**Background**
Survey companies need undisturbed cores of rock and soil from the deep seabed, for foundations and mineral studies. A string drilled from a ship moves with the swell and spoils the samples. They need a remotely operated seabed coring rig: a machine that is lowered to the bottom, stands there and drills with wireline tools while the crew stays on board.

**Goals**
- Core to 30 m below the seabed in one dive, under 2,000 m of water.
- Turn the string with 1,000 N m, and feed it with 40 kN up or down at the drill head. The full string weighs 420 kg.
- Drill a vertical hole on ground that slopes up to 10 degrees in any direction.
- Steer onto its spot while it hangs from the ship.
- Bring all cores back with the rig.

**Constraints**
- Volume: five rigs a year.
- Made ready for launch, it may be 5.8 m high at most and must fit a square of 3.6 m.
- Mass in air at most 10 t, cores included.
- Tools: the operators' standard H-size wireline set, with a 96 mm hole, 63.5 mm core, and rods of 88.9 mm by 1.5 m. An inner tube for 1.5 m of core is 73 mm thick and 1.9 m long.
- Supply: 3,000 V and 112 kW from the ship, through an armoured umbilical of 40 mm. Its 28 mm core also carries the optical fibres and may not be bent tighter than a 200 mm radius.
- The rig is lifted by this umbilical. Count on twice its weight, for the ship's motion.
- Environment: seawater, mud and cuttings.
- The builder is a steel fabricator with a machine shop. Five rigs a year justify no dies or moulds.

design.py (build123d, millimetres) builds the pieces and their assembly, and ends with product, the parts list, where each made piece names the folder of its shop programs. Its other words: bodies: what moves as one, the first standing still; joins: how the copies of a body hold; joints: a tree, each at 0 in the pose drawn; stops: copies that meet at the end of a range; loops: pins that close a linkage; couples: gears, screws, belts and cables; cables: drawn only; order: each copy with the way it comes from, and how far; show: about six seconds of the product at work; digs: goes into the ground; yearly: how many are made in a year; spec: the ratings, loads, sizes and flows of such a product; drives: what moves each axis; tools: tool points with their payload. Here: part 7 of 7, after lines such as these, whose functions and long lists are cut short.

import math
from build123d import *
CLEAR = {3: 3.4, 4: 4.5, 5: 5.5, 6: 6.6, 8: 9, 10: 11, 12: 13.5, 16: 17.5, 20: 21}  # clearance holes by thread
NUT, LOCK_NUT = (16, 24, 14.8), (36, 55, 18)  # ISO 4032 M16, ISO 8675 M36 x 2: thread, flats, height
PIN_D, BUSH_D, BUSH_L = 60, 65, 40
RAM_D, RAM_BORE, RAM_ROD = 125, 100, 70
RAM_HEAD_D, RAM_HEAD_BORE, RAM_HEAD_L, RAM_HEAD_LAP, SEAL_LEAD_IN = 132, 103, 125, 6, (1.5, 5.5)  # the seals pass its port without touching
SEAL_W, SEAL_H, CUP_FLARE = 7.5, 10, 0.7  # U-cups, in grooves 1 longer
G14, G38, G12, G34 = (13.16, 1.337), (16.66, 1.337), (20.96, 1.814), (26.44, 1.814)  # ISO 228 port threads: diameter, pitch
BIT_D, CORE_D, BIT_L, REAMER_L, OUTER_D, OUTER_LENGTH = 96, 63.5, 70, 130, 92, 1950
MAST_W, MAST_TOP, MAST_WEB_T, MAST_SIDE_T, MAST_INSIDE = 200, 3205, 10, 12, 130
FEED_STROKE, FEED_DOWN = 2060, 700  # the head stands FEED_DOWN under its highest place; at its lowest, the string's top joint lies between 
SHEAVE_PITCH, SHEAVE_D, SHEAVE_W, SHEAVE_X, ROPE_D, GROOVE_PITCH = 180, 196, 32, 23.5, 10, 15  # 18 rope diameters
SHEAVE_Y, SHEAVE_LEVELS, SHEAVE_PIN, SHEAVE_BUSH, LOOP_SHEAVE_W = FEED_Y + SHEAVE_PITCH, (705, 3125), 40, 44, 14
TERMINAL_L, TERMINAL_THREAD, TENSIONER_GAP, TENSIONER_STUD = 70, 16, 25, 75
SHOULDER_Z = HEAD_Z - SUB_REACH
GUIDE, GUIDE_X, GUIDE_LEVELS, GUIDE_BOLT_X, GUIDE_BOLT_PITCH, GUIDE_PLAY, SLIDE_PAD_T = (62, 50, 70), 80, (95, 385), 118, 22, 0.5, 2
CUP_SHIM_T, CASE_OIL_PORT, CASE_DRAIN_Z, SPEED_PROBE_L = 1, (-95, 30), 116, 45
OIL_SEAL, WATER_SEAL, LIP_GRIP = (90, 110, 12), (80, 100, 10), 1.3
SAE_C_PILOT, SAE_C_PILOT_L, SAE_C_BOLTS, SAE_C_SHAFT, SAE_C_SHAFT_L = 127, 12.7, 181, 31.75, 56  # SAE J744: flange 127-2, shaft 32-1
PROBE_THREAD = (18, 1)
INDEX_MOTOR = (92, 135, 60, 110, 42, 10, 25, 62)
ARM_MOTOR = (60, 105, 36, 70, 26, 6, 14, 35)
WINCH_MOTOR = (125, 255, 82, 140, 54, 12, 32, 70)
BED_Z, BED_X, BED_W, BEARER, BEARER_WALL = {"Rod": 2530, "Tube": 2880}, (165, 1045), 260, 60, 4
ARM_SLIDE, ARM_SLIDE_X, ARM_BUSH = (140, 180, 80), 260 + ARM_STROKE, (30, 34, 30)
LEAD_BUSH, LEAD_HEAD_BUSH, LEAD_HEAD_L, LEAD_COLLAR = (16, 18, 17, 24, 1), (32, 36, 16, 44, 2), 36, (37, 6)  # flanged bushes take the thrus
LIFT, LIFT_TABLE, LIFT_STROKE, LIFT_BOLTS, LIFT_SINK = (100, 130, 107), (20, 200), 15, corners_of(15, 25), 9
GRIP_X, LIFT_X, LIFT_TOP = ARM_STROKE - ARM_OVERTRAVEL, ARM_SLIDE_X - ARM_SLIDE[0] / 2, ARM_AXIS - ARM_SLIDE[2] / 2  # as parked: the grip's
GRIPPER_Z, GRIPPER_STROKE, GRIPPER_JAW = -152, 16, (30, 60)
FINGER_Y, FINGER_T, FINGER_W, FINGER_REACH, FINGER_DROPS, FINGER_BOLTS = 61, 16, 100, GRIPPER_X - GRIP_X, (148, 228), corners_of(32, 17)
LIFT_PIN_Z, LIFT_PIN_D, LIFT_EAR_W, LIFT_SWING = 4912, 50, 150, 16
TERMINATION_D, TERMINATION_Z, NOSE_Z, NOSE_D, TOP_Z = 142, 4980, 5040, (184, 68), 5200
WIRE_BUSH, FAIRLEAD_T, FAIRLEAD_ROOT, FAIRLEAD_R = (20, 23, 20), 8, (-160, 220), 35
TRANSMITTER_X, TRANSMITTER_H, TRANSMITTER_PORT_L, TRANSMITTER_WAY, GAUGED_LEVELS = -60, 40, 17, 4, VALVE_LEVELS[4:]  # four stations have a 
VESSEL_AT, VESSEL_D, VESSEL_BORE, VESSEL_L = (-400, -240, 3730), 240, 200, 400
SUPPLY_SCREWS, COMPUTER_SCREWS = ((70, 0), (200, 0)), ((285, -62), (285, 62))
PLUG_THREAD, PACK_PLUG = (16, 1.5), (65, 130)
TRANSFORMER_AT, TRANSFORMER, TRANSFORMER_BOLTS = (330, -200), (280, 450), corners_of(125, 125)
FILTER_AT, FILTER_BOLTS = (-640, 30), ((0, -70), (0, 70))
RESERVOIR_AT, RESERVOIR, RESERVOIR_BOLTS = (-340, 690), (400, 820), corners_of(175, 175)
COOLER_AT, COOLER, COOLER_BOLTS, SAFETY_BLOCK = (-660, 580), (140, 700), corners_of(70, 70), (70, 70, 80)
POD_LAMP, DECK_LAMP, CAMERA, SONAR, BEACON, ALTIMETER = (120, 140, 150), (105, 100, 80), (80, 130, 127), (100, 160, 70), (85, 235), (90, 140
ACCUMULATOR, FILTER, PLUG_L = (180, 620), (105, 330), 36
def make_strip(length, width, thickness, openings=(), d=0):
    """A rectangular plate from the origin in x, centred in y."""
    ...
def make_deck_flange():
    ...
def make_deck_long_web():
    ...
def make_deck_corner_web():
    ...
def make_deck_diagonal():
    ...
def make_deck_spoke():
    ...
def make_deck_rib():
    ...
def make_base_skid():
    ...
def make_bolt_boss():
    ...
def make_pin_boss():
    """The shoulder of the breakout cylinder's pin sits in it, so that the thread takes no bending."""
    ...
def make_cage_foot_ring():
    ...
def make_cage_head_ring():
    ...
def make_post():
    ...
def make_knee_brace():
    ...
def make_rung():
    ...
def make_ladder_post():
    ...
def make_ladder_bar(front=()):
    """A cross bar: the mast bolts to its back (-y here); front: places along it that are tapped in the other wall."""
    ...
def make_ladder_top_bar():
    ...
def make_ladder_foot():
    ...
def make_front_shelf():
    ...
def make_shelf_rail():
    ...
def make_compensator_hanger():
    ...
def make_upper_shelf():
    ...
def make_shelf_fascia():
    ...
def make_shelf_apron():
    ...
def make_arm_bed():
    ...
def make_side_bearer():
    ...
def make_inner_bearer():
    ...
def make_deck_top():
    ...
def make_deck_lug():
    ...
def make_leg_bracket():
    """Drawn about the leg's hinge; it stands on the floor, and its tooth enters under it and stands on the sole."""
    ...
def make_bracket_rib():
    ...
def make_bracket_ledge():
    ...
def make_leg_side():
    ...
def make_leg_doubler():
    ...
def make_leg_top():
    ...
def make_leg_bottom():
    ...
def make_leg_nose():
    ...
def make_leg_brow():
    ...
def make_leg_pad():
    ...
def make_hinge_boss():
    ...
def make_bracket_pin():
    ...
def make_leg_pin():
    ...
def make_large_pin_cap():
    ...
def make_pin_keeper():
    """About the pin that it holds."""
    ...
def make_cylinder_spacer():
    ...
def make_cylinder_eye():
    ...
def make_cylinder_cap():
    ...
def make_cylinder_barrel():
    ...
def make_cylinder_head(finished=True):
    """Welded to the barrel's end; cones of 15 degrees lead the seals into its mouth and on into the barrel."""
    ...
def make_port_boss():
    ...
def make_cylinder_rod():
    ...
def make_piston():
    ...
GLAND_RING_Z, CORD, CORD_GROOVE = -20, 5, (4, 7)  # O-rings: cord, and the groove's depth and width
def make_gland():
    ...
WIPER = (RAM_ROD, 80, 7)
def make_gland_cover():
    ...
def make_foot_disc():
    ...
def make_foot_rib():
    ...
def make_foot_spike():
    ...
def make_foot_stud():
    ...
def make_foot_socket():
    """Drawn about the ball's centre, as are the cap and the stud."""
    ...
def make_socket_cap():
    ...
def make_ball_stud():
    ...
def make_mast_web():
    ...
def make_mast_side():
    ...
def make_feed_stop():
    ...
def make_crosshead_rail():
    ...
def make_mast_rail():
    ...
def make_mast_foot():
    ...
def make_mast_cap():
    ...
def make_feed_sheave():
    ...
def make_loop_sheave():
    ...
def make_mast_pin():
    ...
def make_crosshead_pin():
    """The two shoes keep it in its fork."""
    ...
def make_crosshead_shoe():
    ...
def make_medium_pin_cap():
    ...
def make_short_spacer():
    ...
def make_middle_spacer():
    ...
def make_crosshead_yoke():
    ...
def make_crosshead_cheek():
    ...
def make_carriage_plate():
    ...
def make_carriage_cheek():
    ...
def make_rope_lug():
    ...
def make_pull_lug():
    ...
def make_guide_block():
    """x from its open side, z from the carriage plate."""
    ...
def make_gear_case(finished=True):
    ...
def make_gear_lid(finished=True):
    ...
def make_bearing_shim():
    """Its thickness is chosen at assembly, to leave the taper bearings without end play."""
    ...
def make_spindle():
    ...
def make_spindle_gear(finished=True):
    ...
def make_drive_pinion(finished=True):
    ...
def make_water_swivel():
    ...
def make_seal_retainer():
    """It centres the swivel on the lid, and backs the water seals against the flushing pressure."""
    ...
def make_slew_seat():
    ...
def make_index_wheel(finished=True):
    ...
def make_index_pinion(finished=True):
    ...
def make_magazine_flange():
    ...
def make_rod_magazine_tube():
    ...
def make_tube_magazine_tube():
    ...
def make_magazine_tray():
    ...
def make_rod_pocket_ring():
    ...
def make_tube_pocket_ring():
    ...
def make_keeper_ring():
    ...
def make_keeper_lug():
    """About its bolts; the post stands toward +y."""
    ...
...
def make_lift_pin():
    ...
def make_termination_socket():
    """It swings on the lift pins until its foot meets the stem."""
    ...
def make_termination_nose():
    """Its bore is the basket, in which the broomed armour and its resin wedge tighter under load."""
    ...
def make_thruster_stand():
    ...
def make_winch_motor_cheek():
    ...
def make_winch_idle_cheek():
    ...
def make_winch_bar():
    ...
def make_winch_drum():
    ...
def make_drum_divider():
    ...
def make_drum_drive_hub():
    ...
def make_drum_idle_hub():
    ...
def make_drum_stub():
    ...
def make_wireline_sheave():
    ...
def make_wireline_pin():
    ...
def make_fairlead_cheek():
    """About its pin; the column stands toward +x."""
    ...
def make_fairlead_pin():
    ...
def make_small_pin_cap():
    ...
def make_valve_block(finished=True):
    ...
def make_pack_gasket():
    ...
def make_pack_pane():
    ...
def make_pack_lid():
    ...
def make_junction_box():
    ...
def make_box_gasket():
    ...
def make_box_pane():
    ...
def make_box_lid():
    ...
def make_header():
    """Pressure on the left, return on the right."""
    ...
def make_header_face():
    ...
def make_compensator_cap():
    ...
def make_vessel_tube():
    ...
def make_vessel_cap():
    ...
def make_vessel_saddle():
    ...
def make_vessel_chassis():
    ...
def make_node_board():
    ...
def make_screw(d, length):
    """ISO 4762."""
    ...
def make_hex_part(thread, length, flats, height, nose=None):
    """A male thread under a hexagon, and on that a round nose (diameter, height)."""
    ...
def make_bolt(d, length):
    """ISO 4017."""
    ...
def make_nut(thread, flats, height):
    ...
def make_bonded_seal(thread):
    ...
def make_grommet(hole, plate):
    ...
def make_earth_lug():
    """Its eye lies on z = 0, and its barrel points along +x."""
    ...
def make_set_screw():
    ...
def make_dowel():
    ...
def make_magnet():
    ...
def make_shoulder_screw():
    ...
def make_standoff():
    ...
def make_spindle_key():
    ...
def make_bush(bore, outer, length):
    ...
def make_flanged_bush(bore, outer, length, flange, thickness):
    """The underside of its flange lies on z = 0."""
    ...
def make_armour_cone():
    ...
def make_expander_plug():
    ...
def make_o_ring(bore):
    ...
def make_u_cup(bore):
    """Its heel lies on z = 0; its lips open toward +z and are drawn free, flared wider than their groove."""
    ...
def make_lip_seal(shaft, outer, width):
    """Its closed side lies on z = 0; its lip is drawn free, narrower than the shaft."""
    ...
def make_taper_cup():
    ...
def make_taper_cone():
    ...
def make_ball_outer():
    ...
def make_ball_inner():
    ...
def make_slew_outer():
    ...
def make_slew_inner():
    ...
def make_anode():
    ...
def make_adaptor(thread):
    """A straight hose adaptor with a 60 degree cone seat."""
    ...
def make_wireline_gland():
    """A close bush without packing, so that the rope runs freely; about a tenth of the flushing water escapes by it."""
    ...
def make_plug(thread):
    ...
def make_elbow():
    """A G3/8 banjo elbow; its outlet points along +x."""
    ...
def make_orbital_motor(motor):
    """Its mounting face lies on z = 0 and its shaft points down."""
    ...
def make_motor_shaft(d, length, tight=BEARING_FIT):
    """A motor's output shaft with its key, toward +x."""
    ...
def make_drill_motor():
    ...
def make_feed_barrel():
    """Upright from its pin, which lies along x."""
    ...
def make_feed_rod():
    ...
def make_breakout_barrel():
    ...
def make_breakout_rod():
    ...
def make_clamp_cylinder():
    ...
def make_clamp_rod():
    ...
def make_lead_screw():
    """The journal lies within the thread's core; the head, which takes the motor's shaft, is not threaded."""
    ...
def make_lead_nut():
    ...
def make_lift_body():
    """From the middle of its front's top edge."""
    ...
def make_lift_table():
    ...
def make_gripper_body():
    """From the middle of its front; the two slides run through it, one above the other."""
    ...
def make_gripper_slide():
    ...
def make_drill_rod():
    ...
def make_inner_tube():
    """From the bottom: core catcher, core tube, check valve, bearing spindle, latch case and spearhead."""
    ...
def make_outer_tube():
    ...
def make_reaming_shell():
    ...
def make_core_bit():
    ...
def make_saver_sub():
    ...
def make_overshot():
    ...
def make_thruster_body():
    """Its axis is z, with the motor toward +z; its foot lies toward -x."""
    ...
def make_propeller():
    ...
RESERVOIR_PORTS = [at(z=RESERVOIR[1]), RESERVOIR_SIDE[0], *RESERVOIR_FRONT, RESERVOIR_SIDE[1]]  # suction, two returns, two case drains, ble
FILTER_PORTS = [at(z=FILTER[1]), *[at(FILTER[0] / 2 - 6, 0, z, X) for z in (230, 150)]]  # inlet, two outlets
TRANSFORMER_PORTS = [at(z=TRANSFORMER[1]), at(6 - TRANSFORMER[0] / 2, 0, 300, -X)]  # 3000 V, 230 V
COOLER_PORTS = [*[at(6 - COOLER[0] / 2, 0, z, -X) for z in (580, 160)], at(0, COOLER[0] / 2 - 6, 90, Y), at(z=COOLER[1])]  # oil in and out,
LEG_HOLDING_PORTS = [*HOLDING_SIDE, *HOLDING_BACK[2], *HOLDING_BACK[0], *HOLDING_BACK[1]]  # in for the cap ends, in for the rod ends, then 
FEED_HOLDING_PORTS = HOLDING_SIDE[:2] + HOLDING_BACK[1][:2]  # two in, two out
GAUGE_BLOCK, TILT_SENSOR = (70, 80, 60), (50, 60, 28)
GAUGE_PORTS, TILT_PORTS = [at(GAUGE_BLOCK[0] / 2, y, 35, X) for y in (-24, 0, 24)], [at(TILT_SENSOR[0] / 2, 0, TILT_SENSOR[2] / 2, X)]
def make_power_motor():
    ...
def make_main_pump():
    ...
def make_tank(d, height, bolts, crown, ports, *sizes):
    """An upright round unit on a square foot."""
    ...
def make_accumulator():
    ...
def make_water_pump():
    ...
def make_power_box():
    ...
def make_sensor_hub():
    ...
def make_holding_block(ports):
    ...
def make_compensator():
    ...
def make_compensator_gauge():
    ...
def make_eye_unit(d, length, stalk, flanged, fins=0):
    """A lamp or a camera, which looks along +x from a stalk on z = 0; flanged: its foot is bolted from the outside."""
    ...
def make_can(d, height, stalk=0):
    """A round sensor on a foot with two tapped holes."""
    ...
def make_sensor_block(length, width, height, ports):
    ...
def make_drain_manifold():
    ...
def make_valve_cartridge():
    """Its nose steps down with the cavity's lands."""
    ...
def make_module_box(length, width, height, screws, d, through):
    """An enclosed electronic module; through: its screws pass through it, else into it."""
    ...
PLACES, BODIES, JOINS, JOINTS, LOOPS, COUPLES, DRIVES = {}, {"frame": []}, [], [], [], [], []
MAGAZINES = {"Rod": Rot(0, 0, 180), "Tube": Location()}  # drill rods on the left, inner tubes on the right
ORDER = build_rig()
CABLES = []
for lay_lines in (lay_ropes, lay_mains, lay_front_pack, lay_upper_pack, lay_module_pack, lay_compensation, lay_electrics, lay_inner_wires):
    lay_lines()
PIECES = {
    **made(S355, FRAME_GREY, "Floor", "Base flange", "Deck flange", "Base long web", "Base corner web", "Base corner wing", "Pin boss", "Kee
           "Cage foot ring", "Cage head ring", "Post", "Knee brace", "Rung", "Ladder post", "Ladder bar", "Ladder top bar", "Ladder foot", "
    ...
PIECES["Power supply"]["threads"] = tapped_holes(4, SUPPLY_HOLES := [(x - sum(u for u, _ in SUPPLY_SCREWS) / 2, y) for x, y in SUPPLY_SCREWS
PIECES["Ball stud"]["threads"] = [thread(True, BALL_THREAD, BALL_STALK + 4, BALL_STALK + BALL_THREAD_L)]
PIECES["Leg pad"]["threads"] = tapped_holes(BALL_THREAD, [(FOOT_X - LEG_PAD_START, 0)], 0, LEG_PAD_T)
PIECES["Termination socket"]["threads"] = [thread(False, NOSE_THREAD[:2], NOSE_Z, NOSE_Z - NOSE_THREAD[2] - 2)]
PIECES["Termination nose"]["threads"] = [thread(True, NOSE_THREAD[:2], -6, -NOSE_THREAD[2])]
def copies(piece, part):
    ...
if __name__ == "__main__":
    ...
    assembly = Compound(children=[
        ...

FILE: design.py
        *copies("Base skid", make_base_skid()),  # Base skid
        *copies("Bolt boss", make_bolt_boss()),  # Bolt boss
        *copies("Pin boss", make_pin_boss()),  # Pin boss
        *copies("Leg bracket", make_leg_bracket()),  # Leg bracket
        *copies("Bracket rib", make_bracket_rib()),  # Bracket rib
        *copies("Bracket ledge", make_bracket_ledge()),  # Bracket ledge
        *copies("Anode", make_anode()),  # Anode
        *copies("Grommet 100x12", make_grommet(100, 12)),  # Grommet 100x12
        *copies("Grommet 60x12", make_grommet(60, 12)),  # Grommet 60x12
        *copies("Grommet 60x10", make_grommet(60, 10)),  # Grommet 60x10
        *copies("Clamp body", make_clamp_body()),  # Clamp body
        *copies("Clamp jaw", make_clamp_jaw()),  # Clamp jaw
        *copies("Clamp cylinder", make_clamp_cylinder()),  # Clamp cylinder
        *copies("Clamp cylinder rod", make_clamp_rod()),  # Clamp cylinder rod
        *copies("Clamp lid", make_clamp_lid()),  # Clamp lid
        *copies("Clamp pedestal", make_clamp_pedestal()),  # Clamp pedestal
        *copies("Slewing bearing outer ring", make_slew_outer()),  # Slewing bearing outer ring
        *copies("Slewing bearing inner ring", make_slew_inner()),  # Slewing bearing inner ring
        *copies("Table shim", make_table_shim()),  # Table shim
        *copies("Clamp table", make_clamp_table()),  # Clamp table
        *copies("Breakout barrel", make_breakout_barrel()),  # Breakout barrel
        *copies("Breakout rod", make_breakout_rod()),  # Breakout rod
        *copies("Shoulder screw", make_shoulder_screw()),  # Shoulder screw
        *copies("Slew seat", make_slew_seat()),  # Slew seat
        *copies("Index wheel", make_index_wheel()),  # Index wheel
        *copies("Magnet", make_magnet()),  # Magnet
        *copies("Angle probe", make_hex_part(PROBE_THREAD[0], 38, 24, 8, (24, 60))),  # Angle probe
        *copies("Index motor", make_orbital_motor(INDEX_MOTOR)),  # Index motor
        *copies("Index motor shaft", make_motor_shaft(*INDEX_MOTOR[6:], 0)),  # Index motor shaft
        *copies("Index pinion", make_index_pinion()),  # Index pinion
        *copies("Set screw", make_set_screw()),  # Set screw
        *copies("Leg side", make_leg_side()),  # Leg side
        *copies("Leg doubler", make_leg_doubler()),  # Leg doubler
        *copies("Leg top", make_leg_top()),  # Leg top
        *copies("Leg bottom", make_leg_bottom()),  # Leg bottom
        *copies("Leg pad", make_leg_pad()),  # Leg pad
        *copies("Leg nose", make_leg_nose()),  # Leg nose
        *copies("Leg brow", make_leg_brow()),  # Leg brow
        *copies("Hinge boss", make_hinge_boss()),  # Hinge boss
        *copies("Pin bush", make_bush(PIN_D, BUSH_D, BUSH_L)),  # Pin bush
        *copies("Leg tilt sensor", make_sensor_block(*TILT_SENSOR, TILT_PORTS)),  # Leg tilt sensor
        *copies("Foot disc", make_foot_disc()),  # Foot disc
        *copies("Foot socket", make_foot_socket()),  # Foot socket
        *copies("Foot rib", make_foot_rib()),  # Foot rib
        *copies("Foot spike", make_foot_spike()),  # Foot spike
        *copies("Foot stud", make_foot_stud()),  # Foot stud
        *copies("Ball stud", make_ball_stud()),  # Ball stud
        *copies("Socket cap", make_socket_cap()),  # Socket cap
        *copies("Lock nut", make_nut(*LOCK_NUT)),  # Lock nut
        *copies("Bracket pin", make_bracket_pin()),  # Bracket pin
        *copies("Large pin cap", make_large_pin_cap()),  # Large pin cap
        *copies("Pin keeper", make_pin_keeper()),  # Pin keeper
        *copies("Cylinder barrel", make_cylinder_barrel()),  # Cylinder barrel
        *copies("Cylinder head", make_cylinder_head()),  # Cylinder head
        *copies("Port boss", make_port_boss()),  # Port boss
        *copies("Cylinder cap", make_cylinder_cap()),  # Cylinder cap
        *copies("Cylinder rod", make_cylinder_rod()),  # Cylinder rod
        *copies("Cylinder eye", make_cylinder_eye()),  # Cylinder eye
        *copies("Rod eye", make_cylinder_eye()),  # Rod eye
        *copies("Gland cover", make_gland_cover()),  # Gland cover
        *copies("Wiper", make_lip_seal(*WIPER)),  # Wiper
        *copies("Gland", make_gland()),  # Gland
        *copies("Gland O-ring", make_o_ring(RAM_HEAD_BORE - 2 * CORD_GROOVE[0])),  # Gland O-ring
        *copies("Rod seal", make_u_cup(RAM_ROD)),  # Rod seal
        *copies("Piston", make_piston()),  # Piston
        *copies("Piston seal", make_u_cup(RAM_BORE - 2 * SEAL_W)),  # Piston seal
        *copies("Large bonded seal", make_bonded_seal(20)),  # Large bonded seal
        *copies("Port elbow", make_elbow()),  # Port elbow
        *copies("Cylinder spacer", make_cylinder_spacer()),  # Cylinder spacer
        *copies("Leg pin", make_leg_pin()),  # Leg pin
        *copies("Cage foot ring", make_cage_foot_ring()),  # Cage foot ring
        *copies("Post", make_post()),  # Post
        *copies("Front shelf", make_front_shelf()),  # Front shelf
        *copies("Cage head ring", make_cage_head_ring()),  # Cage head ring
        *copies("Rung", make_rung()),  # Rung
        *copies("Knee brace", make_knee_brace()),  # Knee brace
        *copies("Ladder post", make_ladder_post()),  # Ladder post
        *copies("Ladder foot", make_ladder_foot()),  # Ladder foot
        *copies("Ladder bar", make_ladder_bar()),  # Ladder bar
        *copies("Ladder top bar", make_ladder_top_bar()),  # Ladder top bar
        *copies("Compensator hanger", make_compensator_hanger()),  # Compensator hanger
        *copies("Shelf rail", make_shelf_rail()),  # Shelf rail
        *copies("Side bearer", make_side_bearer()),  # Side bearer
        *copies("Inner bearer", make_inner_bearer()),  # Inner bearer
        *copies("Arm bed", make_arm_bed()),  # Arm bed
        *copies("Upper shelf", make_upper_shelf()),  # Upper shelf
        *copies("Shelf fascia", make_shelf_fascia()),  # Shelf fascia
        *copies("Shelf apron", make_shelf_apron()),  # Shelf apron
        *copies("Grommet 100x8", make_grommet(100, 8)),  # Grommet 100x8
        *copies("Mast web", make_mast_web()),  # Mast web
        *copies("Mast side", make_mast_side()),  # Mast side
        *copies("Mast rail", make_mast_rail()),  # Mast rail
        *copies("Crosshead rail", make_crosshead_rail()),  # Crosshead rail
        *copies("Mast foot", make_mast_foot()),  # Mast foot
        *copies("Mast cap", make_mast_cap()),  # Mast cap
        *copies("Rope terminal", make_hex_part(TERMINAL_THREAD, 20, 22, 12, (20, TERMINAL_L))),  # Rope terminal
        *copies("Rope stud", make_hex_part(TERMINAL_THREAD, TENSIONER_STUD, 22, 12, (20, TERMINAL_L))),  # Rope stud
        *copies("Nut M16", make_nut(*NUT)),  # Nut M16
        *copies("Crosshead yoke", make_crosshead_yoke()),  # Crosshead yoke
        *copies("Crosshead cheek", make_crosshead_cheek()),  # Crosshead cheek
        *copies("Feed sheave", make_feed_sheave()),  # Feed sheave
        *copies("Sheave bush", make_bush(SHEAVE_PIN, SHEAVE_BUSH, SHEAVE_W)),  # Sheave bush
        *copies("Crosshead pin", make_crosshead_pin()),  # Crosshead pin
        *copies("Crosshead shoe", make_crosshead_shoe()),  # Crosshead shoe
        *copies("Loop sheave", make_loop_sheave()),  # Loop sheave
        *copies("Medium pin cap", make_medium_pin_cap()),  # Medium pin cap
        *copies("Feed barrel", make_feed_barrel()),  # Feed barrel
        *copies("Feed rod", make_feed_rod()),  # Feed rod
        *copies("Short spacer", make_short_spacer()),  # Short spacer
        *copies("Middle spacer", make_middle_spacer()),  # Middle spacer
        *copies("Mast pin", make_mast_pin()),  # Mast pin
        *copies("Carriage plate", make_carriage_plate()),  # Carriage plate
        *copies("Carriage cheek", make_carriage_cheek()),  # Carriage cheek
        *copies("Rope lug", make_rope_lug()),  # Rope lug
        *copies("Pull lug", make_pull_lug()),  # Pull lug
        *copies("Guide block", make_guide_block()),  # Guide block
        *copies("Slide pad", make_strip(MAST_W / 2 - GUIDE_X, GUIDE[2], SLIDE_PAD_T)),  # Slide pad
        *copies("Gear case", make_gear_case()),  # Gear case
        *copies("Pinion bearing outer ring", make_ball_outer()),  # Pinion bearing outer ring
        *copies("Pinion bearing inner ring", make_ball_inner()),  # Pinion bearing inner ring
        *copies("Spindle", make_spindle()),  # Spindle
        *copies("Spindle key", make_spindle_key()),  # Spindle key
        *copies("Spindle gear", make_spindle_gear()),  # Spindle gear
        *copies("Spindle bearing cup", make_taper_cup()),  # Spindle bearing cup
        *copies("Spindle bearing cone", make_taper_cone()),  # Spindle bearing cone
        *copies("Bearing shim", make_bearing_shim()),  # Bearing shim
        *copies("Drive pinion", make_drive_pinion()),  # Drive pinion
        *copies("Dowel", make_dowel()),  # Dowel
        *copies("Gear lid", make_gear_lid()),  # Gear lid
        *copies("Oil seal", make_lip_seal(*OIL_SEAL)),  # Oil seal
        *copies("Small plug", make_plug(G14)),  # Small plug
        *copies("Small adaptor", make_adaptor(G14)),  # Small adaptor
        *copies("Speed probe", make_hex_part(PROBE_THREAD[0], SPEED_PROBE_L, 24, 8, (18, 25))),  # Speed probe
        *copies("Water swivel", make_water_swivel()),  # Water swivel
        *copies("Seal retainer", make_seal_retainer()),  # Seal retainer
        *copies("Water seal", make_lip_seal(*WATER_SEAL)),  # Water seal
        *copies("Medium adaptor", make_adaptor(G12)),  # Medium adaptor
        *copies("Wireline gland", make_wireline_gland()),  # Wireline gland
        *copies("Drill motor", make_drill_motor()),  # Drill motor
        *copies("Drill motor shaft", make_motor_shaft(SAE_C_SHAFT, SAE_C_SHAFT_L)),  # Drill motor shaft
        *copies("Overshot", make_overshot()),  # Overshot
        *copies("Saver sub", make_saver_sub()),  # Saver sub
        *copies("Outer tube", make_outer_tube()),  # Outer tube
        *copies("Reaming shell", make_reaming_shell()),  # Reaming shell
        *copies("Core bit", make_core_bit()),  # Core bit
        *copies("Inner tube", make_inner_tube()),  # Inner tube
        *copies("Feed stop", make_feed_stop()),  # Feed stop
        *copies("Oil reservoir", make_tank(*RESERVOIR, RESERVOIR_BOLTS, 80, RESERVOIR_PORTS, 66, 38, 32, 24)),  # Oil reservoir
        *copies("Water pump", make_water_pump()),  # Water pump
        *copies("Accumulator", make_accumulator()),  # Accumulator
        *copies("Oil cooler", make_tank(*COOLER, COOLER_BOLTS, 30, COOLER_PORTS, 38, 38, 24)),  # Oil cooler
        *copies("Sensor hub", make_sensor_hub()),  # Sensor hub
        *copies("Camera", make_eye_unit(*CAMERA, False)),  # Camera
        *copies("Altimeter", make_can(*ALTIMETER)),  # Altimeter
        *copies("Compensator", make_compensator()),  # Compensator
        *copies("Compensator gauge", make_compensator_gauge()),  # Compensator gauge
        *copies("Compensator cap", make_compensator_cap()),  # Compensator cap
        *copies("Valve block", make_valve_block()),  # Valve block
        *copies("Valve cartridge", make_valve_cartridge()),  # Valve cartridge
        *copies("Expander plug", make_expander_plug()),  # Expander plug
        *copies("Pressure transmitter", make_hex_part(G14[0], 11, 19, 10, (18, TRANSMITTER_H))),  # Pressure transmitter
        *copies("Standoff", make_standoff()),  # Standoff
        *copies("Node board", make_node_board()),  # Node board
        *copies("Medium plug", make_plug(G12)),  # Medium plug
        *copies("Large plug", make_plug(G34)),  # Large plug
        *copies("Bulkhead connector", make_hex_part(PLUG_THREAD[0], 12, 22, 8, (19, PLUG_L))),  # Bulkhead connector
        *copies("Pack gasket", make_pack_gasket()),  # Pack gasket
        *copies("Pack pane", make_pack_pane()),  # Pack pane
        *copies("Pack lid", make_pack_lid()),  # Pack lid
        *copies("Leg holding block", make_holding_block(LEG_HOLDING_PORTS)),  # Leg holding block
        *copies("Feed holding block", make_holding_block(FEED_HOLDING_PORTS)),  # Feed holding block
        *copies("Pressure sensor block", make_sensor_block(*GAUGE_BLOCK, GAUGE_PORTS)),  # Pressure sensor block
        *copies("Header", make_header()),  # Header
        *copies("Header face", make_header_face()),  # Header face
        *copies("Large adaptor", make_adaptor(G34)),  # Large adaptor
        *copies("Junction box", make_junction_box()),  # Junction box
        *copies("Small bonded seal", make_bonded_seal(6)),  # Small bonded seal
        *copies("Terminal strip", make_module_box(22, 104, 15, [(0, -45), (0, 45)], CLEAR[4], True)),  # Terminal strip
        *copies("Box gasket", make_box_gasket()),  # Box gasket
        *copies("Box pane", make_box_pane()),  # Box pane
        *copies("Box lid", make_box_lid()),  # Box lid
        *copies("Magazine flange", make_magazine_flange()),  # Magazine flange
        *copies("Rod magazine tube", make_rod_magazine_tube()),  # Rod magazine tube
        *copies("Magazine tray", make_magazine_tray()),  # Magazine tray
        *copies("Rod pocket ring", make_rod_pocket_ring()),  # Rod pocket ring
        *copies("Tube pocket ring", make_tube_pocket_ring()),  # Tube pocket ring
        *copies("Keeper ring", make_keeper_ring()),  # Keeper ring
        *copies("Keeper lug", make_keeper_lug()),  # Keeper lug
        *copies("Rod comb", make_rod_comb()),  # Rod comb
        *copies("Rod lip", make_rod_lip()),  # Rod lip
        *copies("Drill rod", make_drill_rod()),  # Drill rod
        *copies("Arm slide", make_arm_slide()),  # Arm slide
        *copies("Guide bush", make_bush(ARM_BUSH[0] + 0.06, *ARM_BUSH[1:])),  # Guide bush
        *copies("Gripper body", make_gripper_body()),  # Gripper body
        *copies("Gripper slide", make_gripper_slide()),  # Gripper slide
        *copies("Finger", make_finger()),  # Finger
        *copies("Insert shim", make_insert_shim()),  # Insert shim
        *copies("Lift body", make_lift_body()),  # Lift body
        *copies("Lift table", make_lift_table()),  # Lift table
        *copies("Rod insert", make_rod_insert()),  # Rod insert
        *copies("Lead nut", make_lead_nut()),  # Lead nut
        *copies("Lead screw", make_lead_screw()),  # Lead screw
        *copies("Arm inner end", make_arm_inner_end()),  # Arm inner end
        *copies("Lead screw bush", make_flanged_bush(*LEAD_BUSH)),  # Lead screw bush
        *copies("Lead screw head bush", make_flanged_bush(*LEAD_HEAD_BUSH)),  # Lead screw head bush
        *copies("Arm guide", make_arm_guide()),  # Arm guide
        *copies("Arm motor end", make_arm_motor_end()),  # Arm motor end
        *copies("Arm motor", make_orbital_motor(ARM_MOTOR)),  # Arm motor
        *copies("Arm motor shaft", make_motor_shaft(*ARM_MOTOR[6:])),  # Arm motor shaft
        *copies("Tube magazine tube", make_tube_magazine_tube()),  # Tube magazine tube
        *copies("Tube comb", make_tube_comb()),  # Tube comb
        *copies("Tube lip", make_tube_lip()),  # Tube lip
        *copies("Tube insert", make_tube_insert()),  # Tube insert
        *copies("Deck top", make_deck_top()),  # Deck top
        *copies("Deck diagonal", make_deck_diagonal()),  # Deck diagonal
        *copies("Deck spoke", make_deck_spoke()),  # Deck spoke
        *copies("Deck long web", make_deck_long_web()),  # Deck long web
        *copies("Deck corner web", make_deck_corner_web()),  # Deck corner web
        *copies("Deck rib", make_deck_rib()),  # Deck rib
        *copies("Deck flange", make_deck_flange()),  # Deck flange
        *copies("Deck lug", make_deck_lug()),  # Deck lug
        *copies("Grommet 14x12", make_grommet(14, 12)),  # Grommet 14x12
        *copies("Grommet 41x12", make_grommet(41, 12)),  # Grommet 41x12
        *copies("Grommet 26x12", make_grommet(26, 12)),  # Grommet 26x12
        *copies("Grommet 28x12", make_grommet(28, 12)),  # Grommet 28x12
        *copies("Deck lamp", make_eye_unit(*DECK_LAMP, True, 4)),  # Deck lamp
        *copies("Module floor", make_module_floor()),  # Module floor
        *copies("Neck", make_neck()),  # Neck
        *copies("Neck flange", make_neck_flange()),  # Neck flange
        *copies("Module skid", make_module_skid()),  # Module skid
        *copies("Skid pad", make_skid_pad()),  # Skid pad
        *copies("Neck beam", make_neck_beam()),  # Neck beam
        *copies("Neck gusset", make_neck_gusset()),  # Neck gusset
        *copies("Column side", make_column_side()),  # Column side
        *copies("Column face", make_column_face()),  # Column face
        *copies("Thruster stand", make_thruster_stand()),  # Thruster stand
        *copies("Winch motor cheek", make_winch_motor_cheek()),  # Winch motor cheek
        *copies("Winch idle cheek", make_winch_idle_cheek()),  # Winch idle cheek
        *copies("Winch bar", make_winch_bar()),  # Winch bar
        *copies("Module post", make_module_post()),  # Module post
        *copies("Grommet 100x10", make_grommet(100, 10)),  # Grommet 100x10
        *copies("Grommet 70x8", make_grommet(70, 8)),  # Grommet 70x8
        *copies("Window frame", make_window_frame()),  # Window frame
        *copies("Corner panel", make_corner_panel()),  # Corner panel
        *copies("Module roof", make_module_roof()),  # Module roof
        *copies("Roof hub", make_roof_hub()),  # Roof hub
        *copies("Roof lug", make_roof_lug()),  # Roof lug
        *copies("Lug cheek", make_lug_cheek()),  # Lug cheek
        *copies("Roof gusset", make_roof_gusset()),  # Roof gusset
        *copies("Ring carrier", make_ring_carrier()),  # Ring carrier
        *copies("Sonar", make_can(*SONAR)),  # Sonar
        *copies("Beacon", make_can(*BEACON)),  # Beacon
        *copies("Lift stem", make_lift_stem()),  # Lift stem
        *copies("Stem flange", make_stem_flange()),  # Stem flange
        *copies("Stem gusset", make_stem_gusset()),  # Stem gusset
        *copies("Stem collar", make_stem_collar()),  # Stem collar
        *copies("Lift ear", make_lift_ear()),  # Lift ear
        *copies("Termination socket", make_termination_socket()),  # Termination socket
        *copies("Lift pin", make_lift_pin()),  # Lift pin
        *copies("Termination nose", make_termination_nose()),  # Termination nose

        *copies("Armour cone", make_armour_cone()),  # Armour cone
        *copies("Guard ring", make_guard_ring()),  # Guard ring
        *copies("Wireline sheave", make_wireline_sheave()),  # Wireline sheave
        *copies("Wireline bush", make_bush(*WIRE_BUSH)),  # Wireline bush
        *copies("Fairlead cheek", make_fairlead_cheek()),  # Fairlead cheek
        *copies("Fairlead pin", make_fairlead_pin()),  # Fairlead pin
        *copies("Wireline pin", make_wireline_pin()),  # Wireline pin
        *copies("Small pin cap", make_small_pin_cap()),  # Small pin cap
        *copies("Winch drum", make_winch_drum()),  # Winch drum
        *copies("Drum divider", make_drum_divider()),  # Drum divider
        *copies("Drum drive hub", make_drum_drive_hub()),  # Drum drive hub
        *copies("Drum idle hub", make_drum_idle_hub()),  # Drum idle hub
        *copies("Drum bush", make_bush(SHEAVE_PIN, SHEAVE_BUSH, 40)),  # Drum bush
        *copies("Drum stub", make_drum_stub()),  # Drum stub
        *copies("Winch motor", make_orbital_motor(WINCH_MOTOR)),  # Winch motor
        *copies("Winch motor shaft", make_motor_shaft(*WINCH_MOTOR[6:])),  # Winch motor shaft
        *copies("Thruster", make_thruster_body()),  # Thruster
        *copies("Propeller", make_propeller()),  # Propeller
        *copies("Power motor", make_power_motor()),  # Power motor
        *copies("Main pump", make_main_pump()),  # Main pump
        *copies("Vessel tube", make_vessel_tube()),  # Vessel tube
        *copies("Vessel cap", make_vessel_cap()),  # Vessel cap
        *copies("Vessel O-ring", make_o_ring(VESSEL_BORE - 2 * CORD_GROOVE[0])),  # Vessel O-ring
        *copies("Vessel saddle", make_vessel_saddle()),  # Vessel saddle
        *copies("Depth gauge", make_hex_part(PLUG_THREAD[0], 12, 22, 8, (24, 55))),  # Depth gauge
        *copies("Vessel chassis", make_vessel_chassis()),  # Vessel chassis
        *copies("Power supply", make_module_box(160, 100, 40, SUPPLY_HOLES, 4, False)),  # Power supply
        *copies("Earth lug", make_earth_lug()),  # Earth lug
        *copies("Computer", make_module_box(90, 140, 45, [(0, y) for _, y in COMPUTER_SCREWS], CLEAR[4], True)),  # Computer
        *copies("Pressure filter", make_tank(*FILTER, FILTER_BOLTS, 30, FILTER_PORTS, 38, 32, 38)),  # Pressure filter
        *copies("Drain manifold", make_drain_manifold()),  # Drain manifold
        *copies("Transformer", make_tank(*TRANSFORMER, TRANSFORMER_BOLTS, 30, TRANSFORMER_PORTS, 24)),  # Transformer
        *copies("Power junction box", make_power_box()),  # Power junction box
        *copies("Module lamp", make_eye_unit(*POD_LAMP, False, 5)),  # Module lamp
        *copies("Guard mesh", make_guard_mesh()),  # Guard mesh
        *copies("Guard frame", make_guard_frame()),  # Guard frame
        *copies("Bolt M8x20", make_bolt(8, 20)),  # Bolt M8x20
        *copies("Bolt M10x16", make_bolt(10, 16)),  # Bolt M10x16
        *copies("Bolt M10x20", make_bolt(10, 20)),  # Bolt M10x20
        *copies("Bolt M10x25", make_bolt(10, 25)),  # Bolt M10x25
        *copies("Bolt M10x90", make_bolt(10, 90)),  # Bolt M10x90
        *copies("Bolt M12x25", make_bolt(12, 25)),  # Bolt M12x25
        *copies("Bolt M12x30", make_bolt(12, 30)),  # Bolt M12x30
        *copies("Bolt M12x35", make_bolt(12, 35)),  # Bolt M12x35
        *copies("Bolt M12x100", make_bolt(12, 100)),  # Bolt M12x100
        *copies("Bolt M16x35", make_bolt(16, 35)),  # Bolt M16x35
        *copies("Bolt M16x40", make_bolt(16, 40)),  # Bolt M16x40
        *copies("Bolt M16x45", make_bolt(16, 45)),  # Bolt M16x45
        *copies("Screw M3x6", make_screw(3, 6)),  # Screw M3x6
        *copies("Screw M4x12", make_screw(4, 12)),  # Screw M4x12
        *copies("Screw M4x20", make_screw(4, 20)),  # Screw M4x20
        *copies("Screw M4x50", make_screw(4, 50)),  # Screw M4x50
        *copies("Screw M5x12", make_screw(5, 12)),  # Screw M5x12
        *copies("Screw M5x30", make_screw(5, 30)),  # Screw M5x30
        *copies("Screw M6x10", make_screw(6, 10)),  # Screw M6x10
        *copies("Screw M6x16", make_screw(6, 16)),  # Screw M6x16
        *copies("Screw M6x20", make_screw(6, 20)),  # Screw M6x20
        *copies("Screw M6x25", make_screw(6, 25)),  # Screw M6x25
        *copies("Screw M6x30", make_screw(6, 30)),  # Screw M6x30
        *copies("Screw M6x35", make_screw(6, 35)),  # Screw M6x35
        *copies("Screw M8x20", make_screw(8, 20)),  # Screw M8x20
        *copies("Screw M8x30", make_screw(8, 30)),  # Screw M8x30
        *copies("Screw M8x35", make_screw(8, 35)),  # Screw M8x35
        *copies("Screw M8x50", make_screw(8, 50)),  # Screw M8x50
        *copies("Screw M8x55", make_screw(8, 55)),  # Screw M8x55
        *copies("Screw M8x60", make_screw(8, 60)),  # Screw M8x60
        *copies("Screw M8x90", make_screw(8, 90)),  # Screw M8x90
        *copies("Screw M8x110", make_screw(8, 110)),  # Screw M8x110
        *copies("Screw M10x25", make_screw(10, 25)),  # Screw M10x25
        *copies("Screw M10x30", make_screw(10, 30)),  # Screw M10x30
        *copies("Screw M10x35", make_screw(10, 35)),  # Screw M10x35
        *copies("Screw M10x45", make_screw(10, 45)),  # Screw M10x45
        *copies("Screw M10x110", make_screw(10, 110)),  # Screw M10x110
        *copies("Screw M12x25", make_screw(12, 25)),  # Screw M12x25
        *copies("Screw M12x30", make_screw(12, 30)),  # Screw M12x30
        *copies("Screw M12x45", make_screw(12, 45)),  # Screw M12x45
        *copies("Screw M12x50", make_screw(12, 50)),  # Screw M12x50
        *copies("Screw M12x60", make_screw(12, 60)),  # Screw M12x60
        *copies("Screw M12x80", make_screw(12, 80)),  # Screw M12x80
        *copies("Screw M16x45", make_screw(16, 45)),  # Screw M16x45
        *copies("Screw M20x70", make_screw(20, 70)),  # Screw M20x70
    ])

LEGS, PROPELLERS = [[f"{word} {k}" for k in range(1, 5)] for word in ("cylinder stroke", "thruster")]
LOWER_JAWS, UPPER_JAWS = [[f"{clamp} {side} jaw" for side in ("left", "right")] for clamp in ("lower", "upper")]
LIFTS = [f"{kind.lower()} arm lift" for kind in MAGAZINES]
product = {
    "name": "Seabed drilling and sampling rig",
    "yearly": 5,
    "pieces": PIECES,
    "bodies": BODIES,
    "joins": JOINS,  # welds are MAG fillets on steel and TIG fillets on stainless, with 309L filler where the two meet
    "joints": JOINTS,
    "stops": [{"joint": "termination", "at": s * LIFT_SWING, "between": ["Termination socket-1", "Lift stem-1"]} for s in (-1, 1)],
    "loops": LOOPS,
    "couples": COUPLES,
    "drives": DRIVES,
    "cables": CABLES,
    "order": ORDER,  # each weldment is bored and painted before anything is screwed to it, and the ropes and lines go on last
    "tools": [
        {"on": "Core bit-1", "at": [0, 0, SHOULDER_Z - OUTER_LENGTH], "payload_kg": 420},
        *[{"on": f"{kind} insert-1", "at": [s * GRIP_X, 0, BED_Z[kind] + GRIPPER_Z - FINGER_DROPS[0]], "payload_kg": 30} for s, kind in ((-1, "Rod"), (1, "Tube"))],
    ],
    "digs": ["Core bit-1", "Reaming shell-1", "Outer tube-1", "Inner tube-1"],
    "show": [
        {"move": {**dict.fromkeys(LEGS, -520), **dict.fromkeys(PROPELLERS, 720)}, "seconds": 0.9},
        {"move": {**dict.fromkeys(LEGS, 0), **dict.fromkeys(PROPELLERS, 1440)}, "seconds": 0.9},
        {"move": {"feed": FEED_STROKE - FEED_DOWN, "spindle": 1440}, "seconds": 1.4, "steady": True},
        {"move": {"winch": 10, **dict.fromkeys(UPPER_JAWS, 19)}, "seconds": 0.3},
        {"move": {"breakout": 40, "spindle": 1400}, "seconds": 0.3},
        {"move": {"winch": 0, **dict.fromkeys(UPPER_JAWS, 0), **dict.fromkeys(LOWER_JAWS, 17.5)}, "seconds": 0.3},
        {"move": {"breakout": 0, **dict.fromkeys(LOWER_JAWS, 0)}, "seconds": 0.3},
        {"move": {"feed": 10 - FEED_DOWN, "rod magazine": 30, "tube magazine": 30}, "seconds": 0.9},
        {"move": {"rod arm": 225, "tube arm": 225, **dict.fromkeys(LIFTS, LIFT_STROKE)}, "seconds": 0.5},
        {"move": dict.fromkeys(LIFTS, 0), "seconds": 0.2},
        {"move": {"rod arm finger": 9.8, "tube arm finger": 11.3}, "seconds": 0.3},
    ],
    "spec": {
        "grams": 8800000,
        "size": [None, None, TOP_Z],
        "volts": 3000,
        "watts": 112000,
        "loads": [{"in": "Cylinder barrel-1", "bar": 210}, {"joint": "spindle", "newton_metres": 1000}, {"joint": "feed", "newtons": 40000}],
    },
}
